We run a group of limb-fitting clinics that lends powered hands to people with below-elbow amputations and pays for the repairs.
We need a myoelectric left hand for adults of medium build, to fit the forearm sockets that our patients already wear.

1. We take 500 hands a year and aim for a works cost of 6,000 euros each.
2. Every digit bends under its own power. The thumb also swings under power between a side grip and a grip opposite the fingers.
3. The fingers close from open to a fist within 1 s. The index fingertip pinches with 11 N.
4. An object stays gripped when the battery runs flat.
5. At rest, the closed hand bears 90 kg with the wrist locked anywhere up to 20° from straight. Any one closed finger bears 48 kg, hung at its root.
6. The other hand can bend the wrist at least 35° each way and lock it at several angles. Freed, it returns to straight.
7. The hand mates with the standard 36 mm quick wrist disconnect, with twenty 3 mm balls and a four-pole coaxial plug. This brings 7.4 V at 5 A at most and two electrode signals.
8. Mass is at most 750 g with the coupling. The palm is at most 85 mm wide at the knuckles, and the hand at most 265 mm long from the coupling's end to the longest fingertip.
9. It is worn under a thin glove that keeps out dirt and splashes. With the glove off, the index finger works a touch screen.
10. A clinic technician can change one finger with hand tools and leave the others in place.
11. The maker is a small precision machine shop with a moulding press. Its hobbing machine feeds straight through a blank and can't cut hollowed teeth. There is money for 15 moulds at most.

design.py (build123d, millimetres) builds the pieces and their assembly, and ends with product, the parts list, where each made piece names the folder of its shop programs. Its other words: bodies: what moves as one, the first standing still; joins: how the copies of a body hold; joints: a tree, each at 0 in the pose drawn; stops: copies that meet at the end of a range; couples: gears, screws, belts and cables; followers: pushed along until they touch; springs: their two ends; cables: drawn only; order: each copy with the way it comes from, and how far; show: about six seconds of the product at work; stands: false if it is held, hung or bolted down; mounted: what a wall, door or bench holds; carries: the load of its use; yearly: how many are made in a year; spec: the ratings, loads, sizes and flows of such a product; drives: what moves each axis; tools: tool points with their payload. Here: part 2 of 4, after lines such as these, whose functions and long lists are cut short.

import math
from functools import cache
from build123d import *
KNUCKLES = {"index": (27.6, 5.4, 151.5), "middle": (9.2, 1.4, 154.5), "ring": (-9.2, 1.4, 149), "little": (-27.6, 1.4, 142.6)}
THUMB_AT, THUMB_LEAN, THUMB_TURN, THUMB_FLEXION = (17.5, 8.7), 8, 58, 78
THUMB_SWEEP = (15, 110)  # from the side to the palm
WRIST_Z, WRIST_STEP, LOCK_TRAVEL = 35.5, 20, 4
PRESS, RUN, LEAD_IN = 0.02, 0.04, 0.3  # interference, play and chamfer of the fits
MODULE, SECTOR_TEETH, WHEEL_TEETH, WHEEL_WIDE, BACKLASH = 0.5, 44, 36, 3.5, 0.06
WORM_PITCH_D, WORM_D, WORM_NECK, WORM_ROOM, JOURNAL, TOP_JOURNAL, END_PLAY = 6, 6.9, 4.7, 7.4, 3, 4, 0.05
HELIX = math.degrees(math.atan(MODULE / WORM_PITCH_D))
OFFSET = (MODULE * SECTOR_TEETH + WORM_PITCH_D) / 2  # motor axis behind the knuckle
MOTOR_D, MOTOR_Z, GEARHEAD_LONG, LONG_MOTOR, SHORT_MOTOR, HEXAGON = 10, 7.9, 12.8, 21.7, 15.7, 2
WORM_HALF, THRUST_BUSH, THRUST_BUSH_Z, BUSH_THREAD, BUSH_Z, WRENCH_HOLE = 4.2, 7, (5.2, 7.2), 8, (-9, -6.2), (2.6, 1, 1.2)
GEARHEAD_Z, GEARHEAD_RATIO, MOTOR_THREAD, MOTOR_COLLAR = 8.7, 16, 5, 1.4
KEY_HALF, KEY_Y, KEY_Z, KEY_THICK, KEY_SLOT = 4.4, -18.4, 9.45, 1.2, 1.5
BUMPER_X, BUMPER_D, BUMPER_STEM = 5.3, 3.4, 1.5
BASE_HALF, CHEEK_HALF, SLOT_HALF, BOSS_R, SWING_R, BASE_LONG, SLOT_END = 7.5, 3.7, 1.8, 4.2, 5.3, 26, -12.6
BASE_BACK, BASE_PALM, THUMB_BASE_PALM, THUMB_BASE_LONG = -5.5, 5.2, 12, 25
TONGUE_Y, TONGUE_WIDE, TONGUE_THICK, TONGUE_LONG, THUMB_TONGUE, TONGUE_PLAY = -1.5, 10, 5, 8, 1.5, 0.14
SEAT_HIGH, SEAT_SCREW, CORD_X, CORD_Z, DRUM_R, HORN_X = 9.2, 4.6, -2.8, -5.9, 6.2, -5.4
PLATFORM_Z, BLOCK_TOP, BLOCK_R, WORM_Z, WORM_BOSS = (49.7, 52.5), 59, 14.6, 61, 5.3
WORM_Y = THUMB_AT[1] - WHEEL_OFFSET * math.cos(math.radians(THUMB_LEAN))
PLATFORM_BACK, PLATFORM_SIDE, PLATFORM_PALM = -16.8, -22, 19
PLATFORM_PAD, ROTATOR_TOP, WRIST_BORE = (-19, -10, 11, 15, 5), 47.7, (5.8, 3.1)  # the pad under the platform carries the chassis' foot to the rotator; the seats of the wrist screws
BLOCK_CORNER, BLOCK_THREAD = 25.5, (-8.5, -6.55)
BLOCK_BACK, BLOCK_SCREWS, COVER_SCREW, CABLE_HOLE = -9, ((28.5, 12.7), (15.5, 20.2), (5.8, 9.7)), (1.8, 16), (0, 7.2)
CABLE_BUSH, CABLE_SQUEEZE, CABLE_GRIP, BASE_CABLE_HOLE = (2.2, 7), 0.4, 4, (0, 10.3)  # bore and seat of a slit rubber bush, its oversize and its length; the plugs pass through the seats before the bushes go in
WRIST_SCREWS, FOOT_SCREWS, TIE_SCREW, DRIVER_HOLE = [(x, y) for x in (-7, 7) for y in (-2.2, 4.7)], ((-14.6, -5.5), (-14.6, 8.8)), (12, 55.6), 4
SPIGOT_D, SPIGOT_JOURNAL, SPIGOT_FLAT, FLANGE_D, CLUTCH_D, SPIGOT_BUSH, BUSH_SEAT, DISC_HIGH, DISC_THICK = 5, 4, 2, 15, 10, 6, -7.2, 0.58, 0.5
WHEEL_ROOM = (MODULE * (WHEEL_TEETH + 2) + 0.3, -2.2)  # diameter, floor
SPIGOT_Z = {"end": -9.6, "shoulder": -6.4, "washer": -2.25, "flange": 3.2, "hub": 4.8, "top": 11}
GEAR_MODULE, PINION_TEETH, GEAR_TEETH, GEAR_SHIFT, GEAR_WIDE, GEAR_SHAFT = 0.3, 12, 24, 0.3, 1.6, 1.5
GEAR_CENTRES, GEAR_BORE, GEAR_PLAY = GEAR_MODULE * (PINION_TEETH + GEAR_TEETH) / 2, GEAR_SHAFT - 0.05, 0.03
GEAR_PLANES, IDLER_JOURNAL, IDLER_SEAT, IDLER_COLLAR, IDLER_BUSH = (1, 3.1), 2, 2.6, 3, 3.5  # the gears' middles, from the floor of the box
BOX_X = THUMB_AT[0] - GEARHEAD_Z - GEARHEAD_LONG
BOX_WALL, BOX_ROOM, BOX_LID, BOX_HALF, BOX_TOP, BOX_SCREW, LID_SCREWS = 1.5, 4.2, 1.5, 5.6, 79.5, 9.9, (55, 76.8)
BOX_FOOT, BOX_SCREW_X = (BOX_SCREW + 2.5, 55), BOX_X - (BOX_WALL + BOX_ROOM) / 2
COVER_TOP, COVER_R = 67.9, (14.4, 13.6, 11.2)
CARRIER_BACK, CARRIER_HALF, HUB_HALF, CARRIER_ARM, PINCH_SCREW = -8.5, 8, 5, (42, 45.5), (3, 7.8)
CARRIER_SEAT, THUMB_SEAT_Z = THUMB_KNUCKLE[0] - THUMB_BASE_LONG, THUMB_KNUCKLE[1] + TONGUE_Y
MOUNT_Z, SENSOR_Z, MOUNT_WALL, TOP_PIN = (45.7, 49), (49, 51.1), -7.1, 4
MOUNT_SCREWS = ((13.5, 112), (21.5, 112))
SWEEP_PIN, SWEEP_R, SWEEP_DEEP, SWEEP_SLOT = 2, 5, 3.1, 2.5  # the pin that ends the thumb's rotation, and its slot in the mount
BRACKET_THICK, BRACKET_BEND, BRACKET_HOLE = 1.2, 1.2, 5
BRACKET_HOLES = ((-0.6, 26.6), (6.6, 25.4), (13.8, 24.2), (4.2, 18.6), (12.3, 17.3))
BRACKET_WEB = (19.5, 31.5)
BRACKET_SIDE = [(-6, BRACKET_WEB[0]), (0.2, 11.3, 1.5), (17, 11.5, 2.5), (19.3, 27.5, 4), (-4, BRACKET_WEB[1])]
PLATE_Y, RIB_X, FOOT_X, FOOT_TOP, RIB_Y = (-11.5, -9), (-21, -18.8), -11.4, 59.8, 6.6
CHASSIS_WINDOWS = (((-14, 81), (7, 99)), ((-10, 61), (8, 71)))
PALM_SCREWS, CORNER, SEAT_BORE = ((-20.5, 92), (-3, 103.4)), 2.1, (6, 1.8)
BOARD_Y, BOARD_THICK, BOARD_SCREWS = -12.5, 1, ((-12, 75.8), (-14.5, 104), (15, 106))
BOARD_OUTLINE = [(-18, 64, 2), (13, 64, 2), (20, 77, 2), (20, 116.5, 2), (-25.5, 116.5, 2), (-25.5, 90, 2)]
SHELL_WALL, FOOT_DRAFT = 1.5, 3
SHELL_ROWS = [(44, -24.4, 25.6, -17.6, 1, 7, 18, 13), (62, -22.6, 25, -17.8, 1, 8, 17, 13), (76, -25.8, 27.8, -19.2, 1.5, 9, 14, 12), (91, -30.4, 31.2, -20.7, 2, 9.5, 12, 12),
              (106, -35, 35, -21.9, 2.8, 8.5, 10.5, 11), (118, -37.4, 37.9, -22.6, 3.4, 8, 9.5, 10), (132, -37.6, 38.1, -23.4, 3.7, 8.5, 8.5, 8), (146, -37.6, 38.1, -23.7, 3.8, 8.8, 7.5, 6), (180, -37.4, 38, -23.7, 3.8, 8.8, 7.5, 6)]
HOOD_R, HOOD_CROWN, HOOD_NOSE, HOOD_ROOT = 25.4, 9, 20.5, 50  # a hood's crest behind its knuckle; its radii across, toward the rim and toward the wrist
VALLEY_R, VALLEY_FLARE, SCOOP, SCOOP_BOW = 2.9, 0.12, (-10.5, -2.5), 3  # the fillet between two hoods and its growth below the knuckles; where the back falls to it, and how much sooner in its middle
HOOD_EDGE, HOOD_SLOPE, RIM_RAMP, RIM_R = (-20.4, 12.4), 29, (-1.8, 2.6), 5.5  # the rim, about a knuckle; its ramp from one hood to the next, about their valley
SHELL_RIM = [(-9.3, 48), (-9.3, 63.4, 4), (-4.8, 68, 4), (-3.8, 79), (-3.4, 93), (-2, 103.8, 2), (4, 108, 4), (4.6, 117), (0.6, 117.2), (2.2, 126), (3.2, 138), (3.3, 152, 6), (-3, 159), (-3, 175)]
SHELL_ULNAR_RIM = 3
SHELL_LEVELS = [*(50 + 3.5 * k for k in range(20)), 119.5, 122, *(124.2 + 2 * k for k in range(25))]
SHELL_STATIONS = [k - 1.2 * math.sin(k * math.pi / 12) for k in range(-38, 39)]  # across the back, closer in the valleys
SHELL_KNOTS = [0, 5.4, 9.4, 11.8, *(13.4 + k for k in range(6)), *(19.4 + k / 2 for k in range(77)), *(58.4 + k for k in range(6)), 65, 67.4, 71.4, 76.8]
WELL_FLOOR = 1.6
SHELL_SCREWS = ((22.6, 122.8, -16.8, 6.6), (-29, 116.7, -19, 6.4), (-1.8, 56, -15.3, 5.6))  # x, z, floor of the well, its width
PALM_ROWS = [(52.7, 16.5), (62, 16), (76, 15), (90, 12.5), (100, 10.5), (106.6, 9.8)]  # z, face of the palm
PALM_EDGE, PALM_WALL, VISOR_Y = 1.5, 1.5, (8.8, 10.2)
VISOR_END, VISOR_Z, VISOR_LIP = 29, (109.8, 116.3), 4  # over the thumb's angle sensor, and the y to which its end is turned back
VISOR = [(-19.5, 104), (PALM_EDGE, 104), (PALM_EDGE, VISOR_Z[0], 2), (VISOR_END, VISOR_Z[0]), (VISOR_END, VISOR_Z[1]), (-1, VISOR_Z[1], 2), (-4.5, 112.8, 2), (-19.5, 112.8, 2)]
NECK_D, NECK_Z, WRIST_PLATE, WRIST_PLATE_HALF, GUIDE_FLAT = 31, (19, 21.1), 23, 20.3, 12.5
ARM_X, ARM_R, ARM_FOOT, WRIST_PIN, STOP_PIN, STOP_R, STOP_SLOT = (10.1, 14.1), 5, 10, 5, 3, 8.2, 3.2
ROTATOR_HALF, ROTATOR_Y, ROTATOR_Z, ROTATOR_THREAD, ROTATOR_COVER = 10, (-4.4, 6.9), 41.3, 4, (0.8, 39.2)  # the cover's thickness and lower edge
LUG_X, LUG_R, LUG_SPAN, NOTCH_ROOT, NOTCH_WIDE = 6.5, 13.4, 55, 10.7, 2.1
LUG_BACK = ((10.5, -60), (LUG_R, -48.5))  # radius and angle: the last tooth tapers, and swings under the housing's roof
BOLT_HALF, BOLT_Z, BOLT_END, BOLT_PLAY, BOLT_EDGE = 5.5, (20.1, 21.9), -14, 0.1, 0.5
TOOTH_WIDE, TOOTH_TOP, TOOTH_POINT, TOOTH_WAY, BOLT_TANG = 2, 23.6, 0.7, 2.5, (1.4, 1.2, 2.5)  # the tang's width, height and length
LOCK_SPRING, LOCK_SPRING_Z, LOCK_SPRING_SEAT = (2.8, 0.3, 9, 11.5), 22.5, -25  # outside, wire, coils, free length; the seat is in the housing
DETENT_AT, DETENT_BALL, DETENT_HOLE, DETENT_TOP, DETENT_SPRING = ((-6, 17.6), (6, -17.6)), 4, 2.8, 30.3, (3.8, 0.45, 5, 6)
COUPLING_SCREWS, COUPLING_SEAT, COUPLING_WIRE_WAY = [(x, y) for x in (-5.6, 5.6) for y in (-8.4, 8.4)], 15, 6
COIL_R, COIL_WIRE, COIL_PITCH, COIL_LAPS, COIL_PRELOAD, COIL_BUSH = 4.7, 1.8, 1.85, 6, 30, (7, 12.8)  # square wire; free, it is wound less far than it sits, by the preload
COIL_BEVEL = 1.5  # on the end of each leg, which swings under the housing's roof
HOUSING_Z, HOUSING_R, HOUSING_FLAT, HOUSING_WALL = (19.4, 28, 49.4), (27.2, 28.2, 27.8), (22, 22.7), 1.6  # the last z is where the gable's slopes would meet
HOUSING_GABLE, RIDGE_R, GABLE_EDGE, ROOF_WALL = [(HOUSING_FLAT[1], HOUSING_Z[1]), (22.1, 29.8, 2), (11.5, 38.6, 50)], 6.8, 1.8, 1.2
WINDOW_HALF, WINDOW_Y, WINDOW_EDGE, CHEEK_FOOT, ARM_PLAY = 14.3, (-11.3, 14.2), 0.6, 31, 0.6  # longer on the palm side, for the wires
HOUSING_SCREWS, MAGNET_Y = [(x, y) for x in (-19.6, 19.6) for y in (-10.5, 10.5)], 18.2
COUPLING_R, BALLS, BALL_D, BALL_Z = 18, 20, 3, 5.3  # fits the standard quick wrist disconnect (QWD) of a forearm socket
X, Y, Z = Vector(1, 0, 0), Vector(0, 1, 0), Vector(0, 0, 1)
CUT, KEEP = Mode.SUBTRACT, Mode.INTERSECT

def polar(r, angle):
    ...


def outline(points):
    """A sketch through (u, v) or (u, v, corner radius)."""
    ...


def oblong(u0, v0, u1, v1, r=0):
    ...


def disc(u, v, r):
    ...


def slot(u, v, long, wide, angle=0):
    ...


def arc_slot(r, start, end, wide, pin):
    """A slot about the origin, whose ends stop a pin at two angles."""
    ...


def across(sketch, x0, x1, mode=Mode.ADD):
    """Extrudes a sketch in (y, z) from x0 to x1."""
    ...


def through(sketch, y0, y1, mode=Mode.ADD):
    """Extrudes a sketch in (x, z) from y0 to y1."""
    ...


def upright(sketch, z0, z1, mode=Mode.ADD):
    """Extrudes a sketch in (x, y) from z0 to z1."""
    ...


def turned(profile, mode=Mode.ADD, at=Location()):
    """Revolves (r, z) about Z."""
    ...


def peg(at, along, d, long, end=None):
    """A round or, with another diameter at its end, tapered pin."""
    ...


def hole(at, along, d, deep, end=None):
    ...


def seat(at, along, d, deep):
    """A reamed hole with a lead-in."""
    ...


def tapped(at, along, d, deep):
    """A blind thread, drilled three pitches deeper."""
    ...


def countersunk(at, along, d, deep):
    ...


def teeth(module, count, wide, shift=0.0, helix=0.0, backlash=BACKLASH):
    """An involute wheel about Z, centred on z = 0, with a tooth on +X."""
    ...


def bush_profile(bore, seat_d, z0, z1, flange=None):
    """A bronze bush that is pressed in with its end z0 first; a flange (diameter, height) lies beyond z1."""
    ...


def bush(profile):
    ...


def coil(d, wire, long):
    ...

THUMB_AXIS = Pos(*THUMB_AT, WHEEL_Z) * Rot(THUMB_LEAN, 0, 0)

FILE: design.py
def make_platform():
    x, y = THUMB_AT
    with BuildPart() as platform:
        upright(outline([(PLATFORM_SIDE + 2.5, PLATFORM_BACK, 7), (13.5, PLATFORM_BACK, 12), (BLOCK_CORNER, BLOCK_BACK), (x + BLOCK_R, 1.2, 14), (x + BLOCK_R, y + BLOCK_R, BLOCK_R), (-1.5, y + BLOCK_R, 8),
                         (PLATFORM_SIDE, PLATFORM_PALM - 2, 12), (PLATFORM_SIDE, -6, 20)]), *PLATFORM_Z)
        upright(oblong(*PLATFORM_PAD), ROTATOR_TOP, PLATFORM_Z[0])
        top, thick = PLATFORM_Z[1], PLATFORM_Z[1] - ROTATOR_TOP
        for at in WRIST_SCREWS:
            hole((*at, top), -Z, 3.2, thick)
            hole((*at, top), -Z, *WRIST_BORE)
        hole((*CABLE_HOLE, top), -Z, CABLE_BUSH[1], thick)
        for at, d in (*((at, 2) for at in BLOCK_SCREWS), *((at, 2.5) for at in FOOT_SCREWS), ((BOX_SCREW_X, BOX_SCREW), 2)):
            hole((*at, top), -Z, d, thick)
    return platform.part

def make_drive_block():
    """Carries the rotation worm in its boss, and the thumb's spigot."""
    x, y = THUMB_AT
    rear, boss_top = x - GEARHEAD_Z, WORM_Z + WORM_BOSS
    along = lambda z: (x - z, WORM_Y, WORM_Z)
    axis = Plane(THUMB_AXIS)
    with BuildPart() as block:
        upright(outline([(rear, BLOCK_BACK), (BLOCK_CORNER, BLOCK_BACK), (x + BLOCK_R, 1.2, 14), (x + BLOCK_R, y + BLOCK_R, BLOCK_R), (4, y + BLOCK_R, 4), (-1.2, 18, 2), (-1.2, 12.5, 2), (2.8, 11, CORNER), (2.8, 2.6, 1), (rear, 2.6, CORNER)]),
                PLATFORM_Z[1], boss_top)
        across(outline([(BLOCK_BACK, PLATFORM_Z[1]), (25, PLATFORM_Z[1]), (25, BLOCK_TOP), (WORM_Y + WORM_BOSS, BLOCK_TOP, 2.02), (WORM_Y + WORM_BOSS, boss_top, WORM_BOSS - 0.05), (BLOCK_BACK, boss_top, WORM_BOSS - 0.05)]), -5, 35, KEEP)
        upright(oblong(-5, WORM_Y + WORM_BOSS - 0.5, rear, 25), BLOCK_TOP, boss_top, CUT)
        hole(along(BLOCK_THREAD[0]), X, 8.2, 8)
        tapped(along(BLOCK_THREAD[0]), -X, BUSH_THREAD, BLOCK_THREAD[1] - BLOCK_THREAD[0])
        hole(along(BUSH_Z[0]), -X, WORM_ROOM, THRUST_BUSH_Z[0] - BUSH_Z[0])
        hole(along(0), -X, THRUST_BUSH, THRUST_BUSH_Z[1])
        hole(along(0), -X, MOTOR_THREAD, GEARHEAD_Z + 1)
        # Room for wheel and clutch, and the seat of the spigot's bush
        hole(axis.from_local_coords((0, 0, WHEEL_ROOM[1])), axis.z_dir, WHEEL_ROOM[0], 12)
        hole(axis.from_local_coords((0, 0, BUSH_SEAT)), axis.z_dir, CLUTCH_D + 2, 8)
        seat(axis.from_local_coords((0, 0, BUSH_SEAT)), -axis.z_dir, SPIGOT_BUSH, 6)
        for at in BLOCK_SCREWS:
            hole((*at, BLOCK_TOP), -Z, 2.2, 8)
            hole((*at, BLOCK_TOP - 3), Z, 4, 4)
        hole((*COVER_SCREW, BLOCK_TOP), -Z, 2, 8)
        tapped((TIE_SCREW[0], BLOCK_BACK, TIE_SCREW[1]), Y, 2.5, 5)
    return block.part


def make_rotation_cover():
    x, y = THUMB_AT
    foot, rim, mouth = COVER_R
    with BuildPart() as cover:
        turned([(foot - 1.2, BLOCK_TOP), (foot, BLOCK_TOP), (foot, BLOCK_TOP + 3, 5), (rim, COVER_TOP - 2.6, 5), (rim, COVER_TOP, 0.8), (mouth, COVER_TOP), (mouth, COVER_TOP - 1.2), (rim - 1.2, COVER_TOP - 1.8)], at=Pos(x, y))
        upright(disc(*COVER_SCREW, 2.8) + outline([(COVER_SCREW[0], COVER_SCREW[1] - 2.7), (4.3, 12), (7, 17.6), (COVER_SCREW[0], COVER_SCREW[1] + 2.7)]), BLOCK_TOP, BLOCK_TOP + 1.4)
        hole((*COVER_SCREW, BLOCK_TOP + 1.4), Z, 4.6, 10)
        hole((*COVER_SCREW, BLOCK_TOP), Z, 2.3, 2)
        top = WORM_Z + WORM_BOSS + 0.15
        across(outline([(-12, BLOCK_TOP - 1), (WORM_Y + WORM_BOSS + 2.3, BLOCK_TOP - 1), (WORM_Y + WORM_BOSS + 2.3, BLOCK_TOP + 0.15), (WORM_Y + WORM_BOSS + 0.15, BLOCK_TOP + 0.15, 1.7), (WORM_Y + WORM_BOSS + 0.15, top, WORM_BOSS), (-12, top)]), 0, 35, CUT)
        upright(outline([(0, -12), (35, -12), (35, -4.2), (20, -4.2), (17, 3), (0, 3)]), BLOCK_TOP, COVER_TOP + 1, CUT)
    return cover.part


def spigot_profile():
    z, r, journal = SPIGOT_Z, SPIGOT_D / 2, (SPIGOT_JOURNAL - RUN) / 2
    return [(0, z["end"]), (journal - 0.3, z["end"]), (journal, z["end"] + 0.3), (journal, z["shoulder"]), (r - 0.3, z["shoulder"]), (r, z["shoulder"] + 0.3), (r, WHEEL_WIDE / 2), (FLANGE_D / 2, WHEEL_WIDE / 2),
            (FLANGE_D / 2, z["flange"]), (4, z["flange"]), (4, z["hub"]), (r, z["hub"]), (r, z["top"] - 0.3), (r - 0.3, z["top"]), (0, z["top"])]


def make_spigot():
    """The thumb's upright shaft: the wheel is clamped under its flange, the carrier on its flat."""
    with BuildPart() as spigot:
        turned(spigot_profile())
        upright(oblong(SPIGOT_FLAT, -3, 3, 3), SPIGOT_Z["hub"] + 1, SPIGOT_Z["top"], CUT)
    return spigot.part


def make_rotation_wheel():
    with BuildPart() as wheel:
        add(teeth(MODULE, WHEEL_TEETH, WHEEL_WIDE, helix=HELIX))
        seat((0, 0, WHEEL_WIDE / 2), -Z, SPIGOT_D + RUN, 6)
    return wheel.part


def spigot_bush_profile():
    r, bore, top = (SPIGOT_BUSH + PRESS) / 2, SPIGOT_JOURNAL / 2, SPIGOT_Z["shoulder"] - 0.03
    return [(bore, SPIGOT_Z["end"]), (r - 0.3, SPIGOT_Z["end"]), (r, SPIGOT_Z["end"] + 0.3), (r, BUSH_SEAT), (4, BUSH_SEAT), (4, top), (bore, top)]


def make_spigot_bush():
    return bush(spigot_bush_profile())


def transfer_gear(count, shift, bore=GEAR_BORE):
    with BuildPart() as gear:
        add(teeth(GEAR_MODULE, count, GEAR_WIDE, shift, backlash=GEAR_PLAY))
        hole((0, 0, -2), Z, bore, 4)
    return gear.part


def make_transfer_pinion():
    return transfer_gear(PINION_TEETH, GEAR_SHIFT)


def make_transfer_gear():
    return transfer_gear(GEAR_TEETH, -GEAR_SHIFT)


def make_idler_gear():
    return transfer_gear(GEAR_TEETH, -GEAR_SHIFT, IDLER_SEAT)


def idler_profile(crest):
    """About its pinion: journal, the gear's seat and its shoulder, pinion, collar and journal."""
    floor, half, shoulder = -GEAR_PLANES[1], GEAR_WIDE / 2, GEAR_PLANES[0] - GEAR_PLANES[1] + GEAR_WIDE / 2
    journal, gear_seat, collar = (IDLER_JOURNAL - PRESS) / 2, (IDLER_SEAT + PRESS) / 2, IDLER_COLLAR / 2
    (end, low), (high, top) = (floor - BOX_WALL + 0.1, floor + END_PLAY), (floor + BOX_ROOM - END_PLAY, floor + BOX_ROOM + BOX_LID)
    return [(0, end), (journal - 0.15, end), (journal, end + 0.15), (journal, low), (gear_seat - 0.1, low), (gear_seat, low + 0.15), (gear_seat, shoulder), (collar, shoulder), (collar, -half), (crest, -half),
            (crest, half), (collar, half), (collar, high), (journal, high), (journal, top - 0.15), (journal - 0.15, top), (0, top)]


def make_idler_shaft():
    """A pinion arbor: it runs in a bush of the box and in the bronze lid, with 0.1 of end play between its shoulders."""
    with BuildPart() as arbor:
        turned(idler_profile(IDLER_COLLAR / 2 - 0.1))
        add(teeth(GEAR_MODULE, PINION_TEETH, GEAR_WIDE, GEAR_SHIFT, backlash=GEAR_PLAY))
    return arbor.part


IDLER_BUSH_PROFILE = bush_profile(IDLER_JOURNAL + PRESS, IDLER_BUSH, -BOX_WALL, 0)


def make_idler_bush():
    return bush(IDLER_BUSH_PROFILE)


GEAR_Z = [WORM_Z + k * GEAR_CENTRES for k in range(3)]  # gearhead, idler, motor
LID_X = BOX_X - BOX_WALL - BOX_ROOM


def box_outline():
    return outline([(WORM_Y - BOX_HALF, PLATFORM_Z[1]), (WORM_Y + BOX_HALF, PLATFORM_Z[1]), (WORM_Y + BOX_HALF, BOX_TOP, 3), (WORM_Y - BOX_HALF, BOX_TOP, 3)])


def make_transfer_box():
    """Folds the rotation motor back over its gearhead, through two 2:1 stages."""
    with BuildPart() as box:
        across(box_outline() + oblong(WORM_Y, PLATFORM_Z[1], *BOX_FOOT), LID_X, BOX_X)
        across(outline([(WORM_Y - 4.3, GEAR_Z[0] - 4.3, 4.2), (WORM_Y + 4.3, GEAR_Z[0] - 4.3, 4.2), (WORM_Y + 4.3, GEAR_Z[2] + 3, 3), (WORM_Y - 4.3, GEAR_Z[2] + 3, 3)]), LID_X, BOX_X - BOX_WALL, CUT)
        for z, d in zip(GEAR_Z, (MOTOR_THREAD + 0.02, IDLER_BUSH, MOTOR_THREAD)):
            hole((BOX_X, WORM_Y, z), -X, d, 2)
        for z in LID_SCREWS:
            hole((BOX_X, WORM_Y, z), -X, 1.6, 7)
        hole((BOX_SCREW_X, BOX_SCREW, BOX_FOOT[1]), -Z, 2.2, 4)
    return box.part


def make_transfer_lid():
    with BuildPart() as lid:
        upright(box_outline(), 0, BOX_LID)
        hole((WORM_Y, GEAR_Z[1], 0), Z, IDLER_JOURNAL + PRESS, 2)
        for z in LID_SCREWS:
            countersunk((WORM_Y, z, 0), Z, 1.6, 2)
    return lid.part


def make_thumb_carrier():
    """Cranked round the thumb's base, from the spigot below to the top pin."""
    hub, (arm, top) = SPIGOT_Z["hub"], CARRIER_ARM
    with BuildPart() as carrier:
        through(outline([(-4.7, hub), (5.9, hub, 2.4), (5.9, 10.7, 2.6), (0.5, 12.4, CORNER), (CARRIER_SEAT, 19, CORNER), (CARRIER_SEAT, arm, CORNER), (4.5, arm), (4.5, top), (CARRIER_BACK, top, 2), (CARRIER_BACK, 18.5, 2), (-4.7, 14, CORNER)]), -CARRIER_HALF, CARRIER_HALF)
        across(outline([(-HUB_HALF, 0), (HUB_HALF, 0), (HUB_HALF, 16, 3), (CARRIER_HALF, 19.5), (CARRIER_HALF, 36), (HUB_HALF, 40, 3), (HUB_HALF, 50), (-HUB_HALF, 50), (-HUB_HALF, 40, 3), (-CARRIER_HALF, 36), (-CARRIER_HALF, 19.5), (-HUB_HALF, 16, 3)]), -9, 7, KEEP)
        across(slot(0, THUMB_SEAT_Z, TONGUE_WIDE + TONGUE_PLAY, TONGUE_THICK + TONGUE_PLAY), CARRIER_SEAT - THUMB_TONGUE - 0.2, CARRIER_SEAT, CUT)
        hole((CARRIER_BACK, 0, THUMB_SEAT_Z), X, 3.2, 4)
        seat((0, 0, hub), Z, SPIGOT_D + PRESS, 14)
        seat((0, 0, top), -Z, TOP_PIN - PRESS, top - arm)
        hole((-SWEEP_R, 0, top), -Z, SWEEP_PIN, SWEEP_DEEP)  # H7 for the m6 pin
        hole((-SWEEP_R, 0, top), -Z, SWEEP_PIN - 0.2, SWEEP_DEEP + 0.6)
        upright(oblong(0, -0.6, 7, 0.6), hub, 14, CUT)
        x, z = PINCH_SCREW
        hole((x, -HUB_HALF, z), Y, 2, 10)
        hole((x, -HUB_HALF, z), Y, 2.1, HUB_HALF)
        hole((x, -HUB_HALF, z), Y, 4, 1.6)
    return carrier.part


def bracket_side():
    """One side of the bracket, from the end of its bend on."""
    start = CARRIER_BACK + BRACKET_BEND
    return outline([(start, BRACKET_WEB[0]), *BRACKET_SIDE, (start, BRACKET_WEB[1])]) - [disc(*at, BRACKET_HOLE / 2) for at in BRACKET_HOLES]


BRACKET_HALF = CARRIER_HALF + BRACKET_BEND - 0.4  # inside


def make_thumb_bracket():
    """The perforated guard round the thumb's base."""
    start, t, r = CARRIER_BACK + BRACKET_BEND, BRACKET_THICK, BRACKET_BEND
    channel = lambda grow: outline([(CARRIER_BACK - grow, -BRACKET_HALF - grow, r + grow), (9, -BRACKET_HALF - grow), (9, BRACKET_HALF + grow), (CARRIER_BACK - grow, BRACKET_HALF + grow, r + grow)])
    with BuildPart() as bracket:
        upright((channel(t) - channel(0)) & oblong(-20, -20, start, 20), *BRACKET_WEB)
        for side in (-1, 1):
            through(bracket_side(), side * BRACKET_HALF, side * (BRACKET_HALF + t))
        hole((CARRIER_BACK, 0, THUMB_SEAT_Z), -X, 3.4, 2)
    return bracket.part


def mount_threads():
    return [(Plane(THUMB_AXIS).to_local_coords(Vector(x, PLATE_Y[1], z)), Vector(0, *polar(1, -THUMB_LEAN))) for x, z in MOUNT_SCREWS]


def make_thumb_mount():
    """The bearing of the carrier's top pin, its thrust face and both its stops, about the rotation axis."""
    local = Plane(THUMB_AXIS).to_local_coords
    low, high = (local(Vector(THUMB_AT[0], PLATE_Y[1], MOUNT_SCREWS[0][1] + dz)) for dz in (-3, 3.4))
    with BuildPart() as mount:
        across(outline([(low.Y, low.Z), (-9.6, MOUNT_Z[0]), (6.3, MOUNT_Z[0]), (6.3, MOUNT_Z[1]), (MOUNT_WALL, MOUNT_Z[1], 1.55), (MOUNT_WALL, high.Z), (high.Y, high.Z)]), -7, 7)
        seat((0, 0, MOUNT_Z[0]), Z, TOP_PIN + RUN, 5)
        upright(arc_slot(SWEEP_R, *(180 + angle for angle in THUMB_SWEEP), SWEEP_SLOT, SWEEP_PIN), *MOUNT_Z, CUT)
        for at, way in mount_threads():
            hole(at, way, 2.5, 5.5)
    return mount.part


def seat_top(finger):
    return KNUCKLES[finger][2] - BASE_LONG


def make_chassis():
    """The upright with four stepped seats for the fingers. Behind the shell"""
    floor, (y0, y1), r = PLATFORM_Z[1], PLATE_Y, CORNER
    index, middle, ring, little = map(seat_top, KNUCKLES)
    step, (index_x, index_y, _), (rib_x, rib_z) = KNUCKLES["middle"][0] - KNUCKLES["ring"][0], KNUCKLES["index"], PALM_SCREWS[1]
    edge, low, under = index_x + BASE_HALF, index - SEAT_HIGH + 0.3, ring - SEAT_HIGH - 1.3
    seats = [(edge, low), (edge, index), (step, index), (step, middle), (0, middle), (0, ring), (-step, ring), (-step, little), (-34.8, little), (-33.1, little - SEAT_HIGH)]
    ulnar = [(-24, little - SEAT_HIGH, r), (-24, 104, 10), (RIB_X[0], 80, 10), (RIB_X[0], floor)]
    ribs = [(FOOT_X, floor), (FOOT_X, FOOT_TOP), (RIB_X[1], FOOT_TOP, r), (-step, under, r), (rib_x - 2.2, under, r), (rib_x - 2.2, rib_z - 2.2, r), (rib_x + 2.2, rib_z - 2.2, r), (rib_x + 2.2, low, r)]
    notch = [(1.6, floor), (1.6, floor + 4.4, r), (8, floor + 4.4, r), (8, floor)]
    with BuildPart() as chassis:
        through(outline([*notch, (15.5, floor), (15.5, 100, 5), (25.5, 106, 3), (25.5, low, r), *seats, *ulnar]) - [oblong(*a, *b, 4) for a, b in CHASSIS_WINDOWS], y0, y1)
        through(outline([*ribs, *seats, *ulnar]), y1, RIB_Y)
        through(oblong(-17.8, floor, FOOT_X, FOOT_TOP), RIB_Y, FOOT_SCREWS[1][1] + 2.4)
        upright(outline([(step, RIB_Y), (edge, RIB_Y), (edge, index_y + BASE_PALM, 2), (step, index_y + BASE_PALM)]), low, index)
        through(oblong(32.5, 110, 36, 130), y0, -7, CUT)
        for finger, (x, y, _) in KNUCKLES.items():
            top = seat_top(finger)
            upright(slot(x, y + TONGUE_Y, TONGUE_WIDE + TONGUE_PLAY, TONGUE_THICK + TONGUE_PLAY), top - TONGUE_LONG - 0.3, top, CUT)
            hole((x, y + BASE_PALM, top - SEAT_SCREW), -Y, 3.2, 11)
            hole((x, y + BASE_PALM, top - SEAT_SCREW), -Y, *SEAT_BORE)
        # Posts for the back shell and the board
        for x, z, y, _ in SHELL_SCREWS:
            through(disc(x, z, 2.4), y + WELL_FLOOR, y1)
            tapped((x, y + WELL_FLOOR, z), Y, 2, 4.2)
        for x, z in BOARD_SCREWS:
            through(disc(x, z, 2.3), BOARD_Y, y1)
            hole((x, BOARD_Y, z), Y, 2, y1 - BOARD_Y)
        for x, z in PALM_SCREWS:
            tapped((x, RIB_Y, z), -Y, 2, 4.6)
        for x, z in (*MOUNT_SCREWS, TIE_SCREW):
            countersunk((x, y0, z), Y, 2.5, y1 - y0)
        for at in FOOT_SCREWS:
            hole((*at, FOOT_TOP), -Z, 2.7, FOOT_TOP - floor)
        hole((*FOOT_SCREWS[0], ring), -Z, DRIVER_HOLE, SEAT_HIGH + 6)  # a straight driver reaches the rear foot screw through the seats
    return chassis.part


def make_board():
    """Controller: fuse, six MOSFET bridges with their gate drivers, microcontroller, radio and regulator. Its Y is the hand's Z."""
    with BuildPart() as board:
        upright(outline(BOARD_OUTLINE) - [disc(*at, 1.1) for at in BOARD_SCREWS], 0, BOARD_THICK)
    return board.part


def fair(rows, z):
    """The row at z, eased over 8 mm to each side."""
    def straight(z):
        a, b = next(((a, b) for a, b in zip(rows, rows[1:]) if z <= b[0]), rows[-2:])
        return [p + (q - p) * (z - a[0]) / (b[0] - a[0]) for p, q in zip(a[1:], b[1:])]
    return [sum(w * v for w, v in zip((1, 2, 3, 4, 5, 4, 3, 2, 1), column)) / 25 for column in zip(*(straight(z + 2 * k) for k in range(-4, 5)))]


def hood_crest(knuckle, z):
    """How far back a hood's crest lies at z: an arc to each side of the knuckle, which goes on straight."""
    y, rise = knuckle[1], z - knuckle[2]
    r = HOOD_NOSE if rise > 0 else HOOD_ROOT
    arc = min(abs(rise), 0.6 * r)
    return HOOD_R - y - r + math.sqrt(r * r - arc * arc) - 0.75 * (abs(rise) - arc)


def hoods(x, z):
    """How far back the hoods lie at x, z: four round crowns, and a fillet between each two."""
    knuckles = sorted(KNUCKLES.values())
    x = min(max(x, knuckles[0][0]), knuckles[-1][0])
    pair = next(pair for pair in zip(knuckles, knuckles[1:]) if x <= pair[1][0])
    (x0, h0), (x1, h1) = centres = [(knuckle[0], hood_crest(knuckle, z) - HOOD_CROWN) for knuckle in pair]
    r, span = VALLEY_R + VALLEY_FLARE * max((pair[0][2] + pair[1][2]) / 2 + 1 - z, 0) ** 2, math.dist(*centres)
    lift = math.sqrt(((HOOD_CROWN + r) / span) ** 2 - 0.25)
    fillet_x, fillet_h = (x0 + x1) / 2 - (h1 - h0) * lift, (h0 + h1) / 2 + (x1 - x0) * lift
    for (at, h), side in zip(centres, (1, -1)):
        if side * (x - at) <= side * (fillet_x - at) * HOOD_CROWN / (HOOD_CROWN + r):
            return h + math.sqrt(HOOD_CROWN ** 2 - (x - at) ** 2)
    return fillet_h - math.sqrt(r * r - (x - fillet_x) ** 2)


def shell_back(x, z, back, camber):
    """The shell's y at x, z: a cambered field that falls in a round scoop to each valley, and runs on into the hoods."""
    field = lambda x: back + camber * (math.hypot(max(x, 0), 6) - 6) ** 2 / 495
    index_x, middle_x = KNUCKLES["index"][0], KNUCKLES["middle"][0]
    weights = [(math.exp(-((x - kx) / 12) ** 2), kz) for kx, _, kz in KNUCKLES.values()]
    knuckle_line = sum(w * kz for w, kz in weights) / sum(w for w, _ in weights) - SCOOP_BOW * math.cos(math.pi * min(abs(x), index_x) / (index_x - middle_x)) ** 2
    t = min((z - knuckle_line - SCOOP[0]) / (SCOOP[1] - SCOOP[0]), 1)
    fall = -hoods(x, z) - field(min(x, index_x)) if t > 0 else 0
    return field(x) + fall * t * t * (3 - 2 * t)


def shell_section(z):
    """Points (x, y) round the outside at z, from the ulnar rim over the back to the thumb side; the walls have draft."""
    x0, x1, back, camber, corner, wide, deep = fair(SHELL_ROWS, z)
    drop = lambda x: shell_back(x, z, back, camber)
    field = [(x, drop(x)) for x in (x0 + corner + (x1 - wide - x0 - corner) * (1 + u / SHELL_STATIONS[-1]) / 2 for u in SHELL_STATIONS)]
    flanks = []
    for side, edge, a, b in ((-1, x0, corner, corner), (1, x1, wide, deep)):
        arc = [(x := edge - side * a * (1 - s), drop(x) + b * (1 - c)) for c, s in (polar(1, 14.5 * k) for k in range(1, 7))]
        x, y = arc[-1]
        run = max(10 - y, 6)
        flanks.append(arc + [(x + side * 0.022 * run * f, y + run * f) for f in (0.12, 0.3, 0.6, 1)])
    return flanks[0][::-1] + field + flanks[1]


@cache
def shell_body(wall):
    """The solid inside the shell's outer face, or with wall inside its inner one."""
    sections = []
    for z in SHELL_LEVELS:
        points, below, above = (shell_section(z + dz) for dz in (0, -0.5, 0.5))
        line = []
        for k, (x, y) in enumerate(points):
            along = (Vector(*points[min(k + 1, len(points) - 1)]) - Vector(*points[max(k - 1, 0)])).normalized()
            inward = Vector(-along.Y, along.X)
            slope = (Vector(*above[k]) - Vector(*below[k])).dot(inward)
            line.append(Vector(x, y, z) + inward * wall * min(math.hypot(1, slope), 1.25))
        spline = Edge.make_spline(line, parameters=SHELL_KNOTS)
        lift = Y * (3 if wall else 0)
        corners = [line[-1], line[-1] + Y * 4 + lift, line[0] + Y * 4 + lift, line[0]]
        sections.append(Wire([spline, *(Edge.make_line(a, b) for a, b in zip(corners, corners[1:]))]))
    return Solid.make_loft(sections)


@cache
def shell_beyond():
    """All that lies beyond the shell's rim; its face is the mould's parting."""
    (dy, dz), slope, knuckles, front = HOOD_EDGE, math.tan(math.radians(HOOD_SLOPE)), sorted(KNUCKLES.values()), -28
    levels = [z + dz - (front - y - dy) * slope for _, y, z in knuckles]
    ramps = [((a[0] + b[0]) / 2 + shift, level, RIM_R) for a, b, *ends in zip(knuckles, knuckles[1:], levels, levels[1:]) for shift, level in zip(RIM_RAMP, ends)]
    foot = lambda y: (y, PLATFORM_Z[1] + 0.1 + (y - PLATFORM_BACK) * math.tan(math.radians(FOOT_DRAFT)))
    with BuildPart() as beyond:
        across(outline([(SHELL_RIM[0][0], 20), *SHELL_RIM, (SHELL_RIM[-1][0], 200), (45, 200), (45, 20)]), 0, 70)
        across(oblong(SHELL_ULNAR_RIM, 20, 45, 200), -70, 0)
        extrude(Plane.XZ.offset(-front) * outline([(-70, levels[0]), *ramps, (70, levels[-1]), (70, 240), (-70, 240)]), 80, dir=(0, 1, -slope))
        across(outline([(front, 20), (45, 20), foot(45), foot(front)]), -70, 70)
    return beyond.part


def shell_bosses():
    return [peg((x, y + WELL_FLOOR, z), -Y, d + 2, 12, d + 2.6) & shell_body(SHELL_WALL / 2) for x, z, y, d in SHELL_SCREWS]


def shell_wells():
    wells = [peg((x, y, z), -Y, d - 0.3, 12, d + 0.6) for x, z, y, d in SHELL_SCREWS] + [peg((x, y + WELL_FLOOR, z), -Y, 2.3, WELL_FLOOR) for x, z, y, _ in SHELL_SCREWS]
    x, z, y, d = SHELL_SCREWS[2]
    notch = [(Plane.XZ.offset(-at) * oblong(x - half, 45, x + half, z)).wire() for at, half in ((y, (d - 0.3) / 2), (y - 12, (d + 0.6) / 2))]
    return [*wells, Solid.make_loft(notch, ruled=True)]


def make_back_shell():
    with BuildPart() as shell:
        add(shell_body(0))
        add(shell_body(SHELL_WALL), mode=CUT)
        add(shell_bosses())
        add(shell_beyond(), mode=CUT)
        add(shell_wells(), mode=CUT)
    return shell.part


def palm_body(wall):
    sections = []
    for z, face in PALM_ROWS:
        side = fair(SHELL_ROWS, z)[0] - 0.3
        sections.append((Plane.XY.offset(z) * outline([(side + wall, -8), (PALM_EDGE - wall, -8), (PALM_EDGE - wall, face - wall, 3 - wall), (side + wall, face - wall, (face - 3.5) - wall)])).wire())
    return Solid.make_loft(sections)


def make_palm_cover():
    """Closes the palm beside and above the thumb's sweep."""
    with BuildPart() as cover:
        add(palm_body(0))
        add(palm_body(PALM_WALL), mode=CUT)
        for x, z in PALM_SCREWS:
            add(peg((x, RIB_Y, z), Y, 6.2, 12) & palm_body(PALM_WALL / 2))
        through(outline(VISOR), *VISOR_Y)
        across(oblong(VISOR_LIP, VISOR_Z[0], VISOR_Y[1], VISOR_Z[1]), VISOR_END - PALM_WALL, VISOR_END)
        across(oblong(-10, 40, SHELL_ULNAR_RIM + 0.2, 120), -45, -10, CUT)
        across(oblong(-10, 40, RIB_Y + 0.6, 120), PALM_EDGE - PALM_WALL - 0.1, 10, CUT)
        across(oblong(-10, 40, RIB_Y, 120), -10, 10, CUT)
        across(oblong(0, 40, 25, BLOCK_TOP + 3.6), -2, 10, CUT)
        for x, z in PALM_SCREWS:
            hole((x, RIB_Y, z), Y, 2.3, 12)
            hole((x, RIB_Y + 1.2, z), Y, 4.4, 12)
    return cover.part

# ---------------------------------------------------------------- wrist

def pivot(r, angle):
    """A point (y, z) at an angle from straight below the wrist pin."""
    y, z = polar(r, angle - 90)
    return y, WRIST_Z + z


def bolt_window():
    """Through both arms, for the lock bolt and its teeth."""
    half, (z0, z1) = BOLT_HALF + BOLT_PLAY / 2, BOLT_Z
    return oblong(-half, z0 - BOLT_PLAY, half, z1 + BOLT_PLAY, 0.76) + outline([(-TOOTH_WAY / 2, z1), (TOOTH_WAY / 2, z1), (TOOTH_WAY / 2, TOOTH_TOP + 0.7, 1.2), (-TOOTH_WAY / 2, TOOTH_TOP + 0.7, 1.2)])


def arm_outline(grow=0.0):
    r, foot = ARM_R + grow, ARM_FOOT + 1.2 * grow
    return outline([(-foot, WRIST_PLATE), (foot, WRIST_PLATE), (foot, WRIST_Z - 7), pivot(r, 122), pivot(r, -122), (-foot, WRIST_Z - 7)]) + disc(0, WRIST_Z, r)


def make_wrist_base():
    """Screwed on the coupling."""
    x, y, swing = ARM_X[1], WRIST_PLATE_HALF, 2 * WRIST_STEP
    with BuildPart() as base:
        upright(disc(0, 0, NECK_D / 2), *NECK_Z)
        upright(outline([(-x, -16), (-GUIDE_FLAT, -y, 1), (GUIDE_FLAT, -y, 1), (x, -16), (x, 16), (GUIDE_FLAT, y, 1), (-GUIDE_FLAT, y, 1), (-x, 16)]), NECK_Z[1], WRIST_PLATE)
        for side in (-1, 1):
            across(arm_outline(), side * ARM_X[0], side * x)
            hole((0, side * MAGNET_Y, NECK_Z[1]), Z, 3.1, 1.05)
        half = BOLT_HALF + BOLT_PLAY / 2
        upright(oblong(-ARM_X[0], -half, ARM_X[0], half, 2.05), BOLT_Z[0] - BOLT_PLAY, WRIST_PLATE, CUT)
        upright(oblong(-ARM_X[0], -half - 0.9, ARM_X[0], half + 0.9, 2.05), BOLT_Z[1] + BOLT_PLAY, WRIST_PLATE, CUT)
        across(bolt_window(), -16, 16, CUT)
        across(Pos(0, WRIST_Z) * arc_slot(STOP_R, -90 - swing, -90 + swing, STOP_SLOT, STOP_PIN), -16, 16, CUT)
        seat((x, 0, WRIST_Z), -X, WRIST_PIN - PRESS, 2 * x)
        hole((*BASE_CABLE_HOLE, NECK_Z[0]), Z, CABLE_BUSH[1], 6)
        for at in COUPLING_SCREWS:
            hole((*at, WRIST_PLATE), -Z, 3, 6)
        for at in detent_holes():
            hole((*at, WRIST_PLATE), -Z, DETENT_HOLE, 3)
    return base.part


def detent_holes():
    return [(x + end * LOCK_TRAVEL / 2, y) for x, y in DETENT_AT for end in (-1, 1)]


def make_rotator():
    """The bright block under the platform; both its lugs have the five notches of the lock."""
    (back, front), top = ROTATOR_Y, ROTATOR_TOP
    lug = outline([(back, ROTATOR_Z), (back, ROTATOR_COVER[1] - 0.8, 2.1), *(pivot(*point) for point in LUG_BACK), pivot(20, -30), pivot(20, 30), pivot(LUG_R, LUG_SPAN), (front, WRIST_Z + 1, 2.1), (front, ROTATOR_Z)]) & disc(0, WRIST_Z, LUG_R)
    lug -= [slot(*pivot(NOTCH_ROOT + 3, k * WRIST_STEP), 6, NOTCH_WIDE, k * WRIST_STEP - 90) for k in range(-2, 3)]
    with BuildPart() as rotator:
        upright(oblong(-ROTATOR_HALF, back, ROTATOR_HALF, front), ROTATOR_Z, top)
        for side in (-1, 1):
            across(lug, side * LUG_X, side * ROTATOR_HALF)
        seat((ROTATOR_HALF, 0, WRIST_Z), -X, WRIST_PIN + RUN, 2 * ROTATOR_HALF)
        seat((ROTATOR_HALF, *pivot(STOP_R, 0)), -X, STOP_PIN, 2 * ROTATOR_HALF)  # honed to grip the m6 pin
        upright(disc(*CABLE_HOLE, CABLE_BUSH[1] / 2), ROTATOR_Z, top, CUT)  # way for the cable
        for at in WRIST_SCREWS:
            tapped((*at, top), -Z, 3, ROTATOR_THREAD)
    return rotator.part


def rotator_cover_outline():
    return oblong(-ROTATOR_HALF, ROTATOR_COVER[1], ROTATOR_HALF, ROTATOR_TOP - 0.1, 0.4)


def make_rotator_cover():
    """The matt plate on the rotator's back; it hides the spring."""
    with BuildPart() as cover:
        upright(rotator_cover_outline(), 0, ROTATOR_COVER[0])
    return cover.part


def bolt_outline():
    """The round end lies against the end of the housing's slot."""
    return oblong(BOLT_END, -BOLT_HALF, 0, BOLT_HALF) + (oblong(0, -BOLT_HALF, 30, BOLT_HALF) & disc(LOCK_TRAVEL, 0, NECK_D / 2))


def make_lock_bolt():
    """A flat slide with a tooth for each lug, as it lies when locked."""
    (z0, z1), half, e, (wide, high, long) = BOLT_Z, TOOTH_WIDE / 2, BOLT_EDGE, BOLT_TANG
    with BuildPart() as bolt:
        upright(bolt_outline(), z0, z1)
        across(outline([(e - BOLT_HALF, z0), (BOLT_HALF - e, z0), (BOLT_HALF, z0 + e), (BOLT_HALF, z1 - e), (BOLT_HALF - e, z1), (e - BOLT_HALF, z1), (-BOLT_HALF, z1 - e), (-BOLT_HALF, z0 + e)]), -30, 30, KEEP)
        for heel, tip in ((BOLT_END, 0.2 - LUG_X), (LUG_X - 3, ROTATOR_HALF + 0.2)):
            upright(outline([(heel, -half), (tip - TOOTH_POINT, -half), (tip, -0.3), (tip, 0.3), (tip - TOOTH_POINT, half), (heel, half)]), z1, TOOTH_TOP)
        across(oblong(-wide / 2, LOCK_SPRING_Z - high / 2, wide / 2, LOCK_SPRING_Z + high / 2), BOLT_END - long, BOLT_END)
    return bolt.part


def make_lock_spring():
    """Presses the bolt home with 1.5 N, or with 3.8 N while it waits for a notch."""
    return coil(*LOCK_SPRING[:2], BOLT_END - LOCK_SPRING_SEAT - LOCK_TRAVEL / 2)


DETENT_Z = WRIST_PLATE + math.sqrt(DETENT_BALL ** 2 - DETENT_HOLE ** 2) / 2  # the ball's middle
DETENT_SPRING_Z = DETENT_Z + math.sqrt(DETENT_BALL ** 2 - (DETENT_SPRING[0] - 2 * DETENT_SPRING[1]) ** 2) / 2


def make_detent_spring():
    """Presses its ball with 3.3 N."""
    return coil(*DETENT_SPRING[:2], DETENT_TOP - DETENT_SPRING_Z)


COIL_LEAN = math.degrees(math.asin((COIL_R + (COIL_WIRE + STOP_PIN) / 2) / STOP_R))  # of each leg from the upright, where it touches the stop pin
COIL_SWEEP = 360 * COIL_LAPS - 180 + 2 * COIL_LEAN
COIL_RISE = COIL_PITCH * COIL_SWEEP / 360
COIL_LEG = (WRIST_Z - WRIST_PLATE - polar(COIL_R + COIL_WIRE / 2, COIL_LEAN)[1]) / polar(1, COIL_LEAN)[0]


def coil_legs():
    """The root and the direction of each leg of the centring spring, whose axis is X."""
    c, s = polar(1, COIL_LEAN)
    return [(Vector(side * COIL_RISE / 2, -side * COIL_R * c, -COIL_R * s), Vector(0, side * s, -c)) for side in (-1, 1)]


def make_centring_spring():
    """Its legs cross over the stop pin and stand on the base, so that a swing to either side winds it up: 530 N mm at rest against the hand's 460, and 1240 N mm and 1280 MPa at the stop."""
    half, r = COIL_WIRE / 2, COIL_R
    with BuildPart() as spring:
        across(disc(0, 0, r + half) - disc(0, 0, r - half), -COIL_RISE / 2 - half, COIL_RISE / 2 + half)
        for root, way in coil_legs():
            with BuildSketch(Plane(root, x_dir=X, z_dir=way)):
                Rectangle(COIL_WIRE, COIL_WIRE)
            extrude(amount=COIL_LEG)
        ends = spring.edges().filter_by(Axis.X).sort_by(Axis.Y)
        chamfer([ends[0], ends[-1]], COIL_BEVEL)
    return spring.part


@cache
def lower_housing_body(wall):
    with BuildPart() as body:
        add(peg((0, 0, HOUSING_Z[0]), Z, 2 * (HOUSING_R[0] - wall), HOUSING_Z[1] - HOUSING_Z[0], 2 * (HOUSING_R[1] - wall)))
        low, high = (flat - wall for flat in HOUSING_FLAT)
        across(outline([(-low, HOUSING_Z[0]), (low, HOUSING_Z[0]), (high, HOUSING_Z[1]), (-high, HOUSING_Z[1])]), -30, 30, KEEP)
        if wall:
            upright(disc(0, 0, 30), HOUSING_Z[0], HOUSING_Z[0] + wall, CUT)
        else:
            fillet([e for e in body.edges() if e.bounding_box().size.Z > 5 and abs(e.center().Y) > 5], 3)
            fillet(body.edges().group_by(Axis.Z)[0], 0.8)
    return body.part


BOSS_FOOT = 24.4


def lower_housing_inside():
    """Screw wells, and the cradle of the lock spring."""
    floor, top, half = HOUSING_Z[0] + HOUSING_WALL - 0.2, LOCK_SPRING_Z + 1.4, LOCK_SPRING[0] / 2 + 0.15
    wells = [peg((*at, floor), Z, 6.6, BOSS_FOOT - floor, 6.4) for at in HOUSING_SCREWS]
    with BuildPart() as cradle:
        upright(oblong(LOCK_SPRING_SEAT - 1.4, -half - 1, LOCK_SPRING_SEAT + 4, half + 1) - oblong(LOCK_SPRING_SEAT, -half, 0, half), floor, top)
    return wells + cradle.solids()


def lower_housing_holes():
    with BuildPart() as holes:
        upright(slot(0, 0, NECK_D + LOCK_TRAVEL, NECK_D + 0.01) + slot(0, 0, NECK_D + LOCK_TRAVEL - 3, NECK_D + 0.4) + oblong(BOLT_END - 1.5 * LOCK_TRAVEL - 0.3, -BOLT_HALF - 0.5, 0, BOLT_HALF + 0.5, 0.5), HOUSING_Z[0], HOUSING_Z[0] + HOUSING_WALL)
        for at in HOUSING_SCREWS:
            add([peg((*at, HOUSING_Z[0]), Z, 4.6, BOSS_FOOT - 1.2 - HOUSING_Z[0], 4.4), peg((*at, BOSS_FOOT - 1.2), Z, 2.4, 1.2)])
    return holes.solids()


def magnet_pockets():
    return [peg((x * LOCK_TRAVEL / 2, y * MAGNET_Y, HOUSING_Z[0] + HOUSING_WALL), -Z, 3.1, 1) for x in (-1, 1) for y in (-1, 1)]


def make_lower_housing():
    """The wrist's housing slides sideways on the base and works the lock."""
    with BuildPart() as housing:
        add(lower_housing_body(0))
        add(lower_housing_body(HOUSING_WALL), mode=CUT)
        add(lower_housing_inside())
        add(lower_housing_holes() + magnet_pockets(), mode=CUT)
    return housing.part


@cache
def upper_housing_body(wall):
    """A drum with a gable roof; with wall, its inside."""
    seam, top = HOUSING_Z[1:]
    (flat, _), eave, hollow = HOUSING_GABLE
    half = [(flat + 3 * (flat - eave[0]), seam + 3 * (seam - eave[1])), eave, hollow]
    with BuildSketch() as gable:
        add(outline([*half, (0, top, RIDGE_R), *((-y, *rest) for y, *rest in half[::-1])]))
        if wall:
            offset(amount=-min(wall, ROOF_WALL))
    with BuildPart() as body:
        add(peg((0, 0, seam), Z, 2 * (HOUSING_R[1] - wall), top - seam, 2 * (HOUSING_R[2] - wall)))
        across(gable.sketch, -30, 30, KEEP)
        if not wall:
            fillet([e for e in body.faces().filter_by(GeomType.CONE).edges() if e.center().Z > seam + 0.1 and e.geom_type != GeomType.LINE], GABLE_EDGE)
    return body.part


def window_cheeks():
    """The deep walls beside the window; they arch over the base's arms."""
    with BuildPart() as cheeks:
        for side in (-1, 1):
            through(outline([(side * (WINDOW_HALF - 1), CHEEK_FOOT), (side * (WINDOW_HALF + 1.3), CHEEK_FOOT), (side * (WINDOW_HALF + 1.6), 50), (side * (WINDOW_HALF - 1), 50)]), -20, 20)
        across(arm_outline(ARM_PLAY), -20, 20, CUT)
    return cheeks.part


def upper_housing_room():
    return upper_housing_body(HOUSING_WALL) - window_cheeks()


def upper_housing_inside():
    """Screw bosses, the guides of the detent balls, and two ribs that ride on the base's plate."""
    bosses = [peg((*at, BOSS_FOOT), Z, 4.2, 22, 4.8) for at in HOUSING_SCREWS] + [peg((*at, WRIST_PLATE + 0.15), Z, DETENT_BALL + 1.8, 16, DETENT_BALL + 2.2) for at in DETENT_AT]
    ribs = [Solid.make_loft([(Plane.XY.offset(z) * oblong(-6 - grow, side * 17.6 - 0.5 - grow, 6 + grow, side * 17.6 + 0.5 + grow)).wire() for z, grow in ((WRIST_PLATE + 0.15, 0), (40, 0.2))]) for side in (-1, 1)]
    limit = upper_housing_body(HOUSING_WALL / 2) + peg((0, 0, 20), Z, 52, HOUSING_Z[1] - 20)
    return [solid & limit for solid in bosses + ribs]


def upper_housing_window():
    """It widens downward, for the mould's core."""
    x, (y0, y1) = WINDOW_HALF, WINDOW_Y
    return Solid.make_loft([(Plane.XY.offset(z) * oblong(-x - grow, y0 - grow, x + grow, y1 + grow, 0.8)).wire() for z, grow in ((CHEEK_FOOT - 0.5, 0.15), (50, -0.15))])


def pilot_holes():
    """For the screws and the detents."""
    return [peg((*at, BOSS_FOOT), Z, 1.8, 12.6, 1.55) for at in HOUSING_SCREWS] + [peg((*at, WRIST_PLATE), Z, DETENT_BALL + 0.2, DETENT_TOP - WRIST_PLATE, DETENT_BALL + 0.05) for at in DETENT_AT]


def upper_housing_skin():
    with BuildPart() as skin:
        add(upper_housing_body(0))
        add(upper_housing_window(), mode=CUT)
        fillet([e for e in skin.edges(Select.NEW) if e.center().Z > CHEEK_FOOT], WINDOW_EDGE)
    return skin.part


def make_upper_housing():
    with BuildPart() as housing:
        add(upper_housing_skin())
        add(upper_housing_room(), mode=CUT)
        add(upper_housing_inside())
        add(pilot_holes(), mode=CUT)
    return housing.part


# ---------------------------------------------------------------- bought parts

def ring(bore, d, z0, z1):
    with BuildPart() as part:
        turned([(bore / 2, z0), (d / 2, z0), (d / 2, z1), (bore / 2, z1)])
    return part.part


def cable_bush():
    """It opens at its slit to go round the wires; its seat squeezes it shut on them."""
    bore, r, edge = CABLE_BUSH[0] / 2, (CABLE_BUSH[1] + CABLE_SQUEEZE) / 2, 2 * LEAD_IN
    with BuildPart() as part:
        turned([(bore, 0), (r - edge, 0), (r, edge), (r, CABLE_GRIP), (bore, CABLE_GRIP)])
    return part.part


def dowel(d, long):
    r, edge = d / 2, d / 10
    with BuildPart() as pin:
        turned([(0, 0), (r - edge, 0), (r, edge), (r, long - edge), (r - edge, long), (0, long)])
    return pin.part


def grooved_pin(d, long):
    """With a round head."""
    with BuildPart() as pin:
        with BuildSketch(Plane.XZ):
            with BuildLine():
                Polyline((0, 0.6 * d), (0, -long), (0.4 * d, -long), (d / 2, 0.2 * d - long), (d / 2, 0), (0.9 * d, 0))
                RadiusArc((0.9 * d, 0), (0, 0.6 * d), -0.975 * d)
            make_face()
        revolve(axis=Axis.Z)
    return pin.part


def slotted_screw(d, long):
    with BuildPart() as part:
        turned([(0, -long), (0.38 * d, -long), (d / 2, 0.12 * d - long), (d / 2, 0), (0.94 * d, 0), (0.94 * d, 0.62 * d, 0.3 * d), (0, 0.62 * d)])
        through(oblong(-d / 8, 0.3 * d, d / 8, d), -d, d, CUT)
    return part.part


def screw(kind, d, long, lobes=False):
    """A cap, pan, button or countersunk screw with a hexagon or six-lobe socket."""
    r, tip = d / 2, [(0, -long), (0.38 * d, -long), (d / 2, 0.12 * d - long)]
    cap = {1.6: 1.5, 2: 1.9, 2.5: 2.25, 3: 2.75}.get(d)
    head = {"cap": [(r, 0), (cap, 0), (cap, d, 0.1 * d), (0, d)], "pan": [(r, 0), (0.98 * d, 0), (0.98 * d, 0.8 * d, 0.4 * d), (0, 0.8 * d)],
            "button": [(r, 0), (0.95 * d, 0), (0.95 * d, 0.1 * d), (0.72 * d, 0.4 * d), (0.38 * d, 0.55 * d), (0, 0.55 * d)], "sunk": [(r, -0.62 * d), (1.12 * d, 0), (0, 0)]}[kind]
    socket = [polar(d * (0.48 if k % 2 else 0.32), 30 * k) for k in range(12)] if lobes else [polar(0.4 * d, 60 * k) for k in range(6)]
    with BuildPart() as part:
        turned(tip + head)
        upright(outline(socket), head[-1][1] - 0.4 * d, head[-1][1], CUT)
    return part.part


def gearmotor(motor):
    """Gearhead and motor, about the worm's middle; the cross groove at the front takes the key."""
    r, joint, groove = MOTOR_D / 2, MOTOR_Z + GEARHEAD_LONG, KEY_THICK / 2 + 0.05
    with BuildPart() as case:
        turned([(1.2, MOTOR_Z), (r - 0.2, MOTOR_Z), (r, MOTOR_Z + 0.2), (r, joint - 0.2), (r - 0.2, joint), (r, joint + 0.2),
                (r, joint + motor - 0.3), (r - 0.3, joint + motor), (0, joint + motor), (0, MOTOR_Z + 6), (1.2, MOTOR_Z + 6)])
        upright(oblong(-5, -6, 5, KEY_Y + OFFSET), KEY_Z - groove, KEY_Z + groove, CUT)
    return case.part


def output_shaft(face, worm_top):
    with BuildPart() as shaft:
        add(peg((0, 0, worm_top + 0.1), Z, 2.36, face + 5.8 - worm_top))
        with BuildSketch(Plane.XY.offset(worm_top + 0.1)):
            RegularPolygon(HEXAGON / 2, 6, major_radius=False)
        extrude(amount=-2.8)
    return shaft.part


def gearhead():
    face, back, collar = GEARHEAD_Z, GEARHEAD_Z + GEARHEAD_LONG, MOTOR_THREAD / 2
    with BuildPart() as case:
        turned([(1.2, face - MOTOR_COLLAR), (collar, face - MOTOR_COLLAR), (collar, face), (MOTOR_D / 2, face), (MOTOR_D / 2, back), (collar, back), (collar, back + MOTOR_COLLAR),
                (GEAR_SHAFT / 2 + 0.02, back + MOTOR_COLLAR), (GEAR_SHAFT / 2 + 0.02, face + 6), (1.2, face + 6)])
    return case.part


def rotation_motor():
    collar, bore = MOTOR_THREAD / 2, GEAR_SHAFT / 2 + 0.02
    with BuildPart() as case:
        turned([(0, -SHORT_MOTOR), (MOTOR_D / 2 - 0.3, -SHORT_MOTOR), (MOTOR_D / 2, 0.3 - SHORT_MOTOR), (MOTOR_D / 2, 0), (collar, 0), (collar, MOTOR_COLLAR), (bore, MOTOR_COLLAR), (bore, -8), (0, -8)])
    return case.part


def angle_sensor():
    with BuildPart() as case:
        upright(outline([(-5.5, -5.5, 4), (5.5, -5.5, 4), (5.5, 6.3, 0.5), (-5.5, 6.3, 0.5)]) - disc(0, 0, 3.02), *SENSOR_Z)
    return case.part


def bumper():
    with BuildPart() as buffer:
        turned([(0, -2), (BUMPER_STEM / 2, -2), (BUMPER_STEM / 2, 0), (BUMPER_D / 2, 0), (BUMPER_D / 2, 1.3, 0.4), (0.6, 1.3), (0.6, 0.7), (0, 0.7)])
    return buffer.part


def disc_spring():
    with BuildPart() as spring:
        turned([(2.6, 0), (3, 0), (CLUTCH_D / 2 - 0.4, DISC_HIGH - DISC_THICK), (CLUTCH_D / 2, DISC_HIGH - DISC_THICK), (CLUTCH_D / 2, DISC_HIGH), (CLUTCH_D / 2 - 0.4, DISC_HIGH), (3, DISC_THICK), (2.6, DISC_THICK)])
    return spring.part


def thin_nut(d, corner, high):
    with BuildPart() as nut:
        upright(outline([polar(corner, 60 * k) for k in range(6)]) - disc(0, 0, d / 2), 0, high)
    return nut.part


def socket(poles):
    """A low wire-to-board socket with its keyed plug; the lead leaves toward -Y."""
    half = 0.6 * poles + 0.9
    with BuildPart() as part:
        upright(oblong(-half, -2.2, half, 2.2), 0, 1.55)
        upright(oblong(-half + 0.6, -2.2, half - 0.6, 1.4), 1.55, 1.7)
    return part.part


def coupling_body():
    with BuildPart() as body:
        turned([(5, 1), (13.5, 1), (13.5, 14.3), (COUPLING_R, 14.3), (COUPLING_R, NECK_Z[0]), (7.4, NECK_Z[0]), (7.4, 15.5), (5, 15.5)])
        upright(slot(0, BASE_CABLE_HOLE[1] / 2, BASE_CABLE_HOLE[1] + COUPLING_WIRE_WAY, COUPLING_WIRE_WAY, 90), NECK_Z[0] - 3.5, NECK_Z[0], CUT)  # the wires' outlet
        for at in COUPLING_SCREWS:
            hole((*at, NECK_Z[0]), -Z, 3.2, 8)
            hole((*at, COUPLING_SEAT), -Z, 5.8, COUPLING_SEAT)
    return body.part


def coupling_step():
    """The stepped seam between index ring and race ring."""
    with BuildPart() as step:
        upright(disc(0, 0, 20), 5, 11)
        for angle in (-18, 162):
            upright(outline([(0, 0), polar(30, angle), polar(30, angle + 45), polar(30, angle + 90)]), 11, 12)
    return step.part


def index_ring():
    with BuildPart() as part:
        add(ring(27.1, 2 * COUPLING_R, 11, 14.25))
        add(coupling_step(), mode=CUT)
        with BuildSketch(Plane.XY.offset(13.5)), PolarLocations(16.5, 30):
            Rectangle(4, 2)
        extrude(amount=1, mode=CUT)
    return part.part


def race_ring():
    with BuildPart() as part:
        add(ring(27.1, 2 * COUPLING_R, 7.2, 12))
        add(coupling_step(), mode=KEEP)
    return part.part


BALL_PLACES = [Rot(0, 0, 360 * k / BALLS - 14) for k in range(BALLS)]


def ball_cage():
    with BuildPart() as cage:
        turned([(13.55, 0.7), (COUPLING_R, 0.7, 0.6), (COUPLING_R, 7.2), (13.55, 7.2)])
        pocket = extrude(Plane.YZ.offset(15.06) * slot(0, BALL_Z + 1.5, BALL_D + 3.1, BALL_D + 0.1, 90), 4, mode=Mode.PRIVATE)
        add([place * pocket for place in BALL_PLACES], mode=CUT)
        with BuildSketch(), PolarLocations(15.6, 10, -8):
            RectangleRounded(3, 5, 0.8)
        extrude(amount=0.7)
    return cage.part


def coaxial_socket():
    with BuildPart() as part:
        turned([(3.5, 1.5), (5, 1.5), (5, 16), (0, 16), (0, 13), (1, 13), (1, 10), (2, 10), (2, 7), (2.8, 7), (2.8, 4), (3.5, 4)])
    return part.part


# ---------------------------------------------------------------- places

def at(origin, way, x_dir=None):
    return Location(Plane(origin, x_dir=x_dir, z_dir=way))
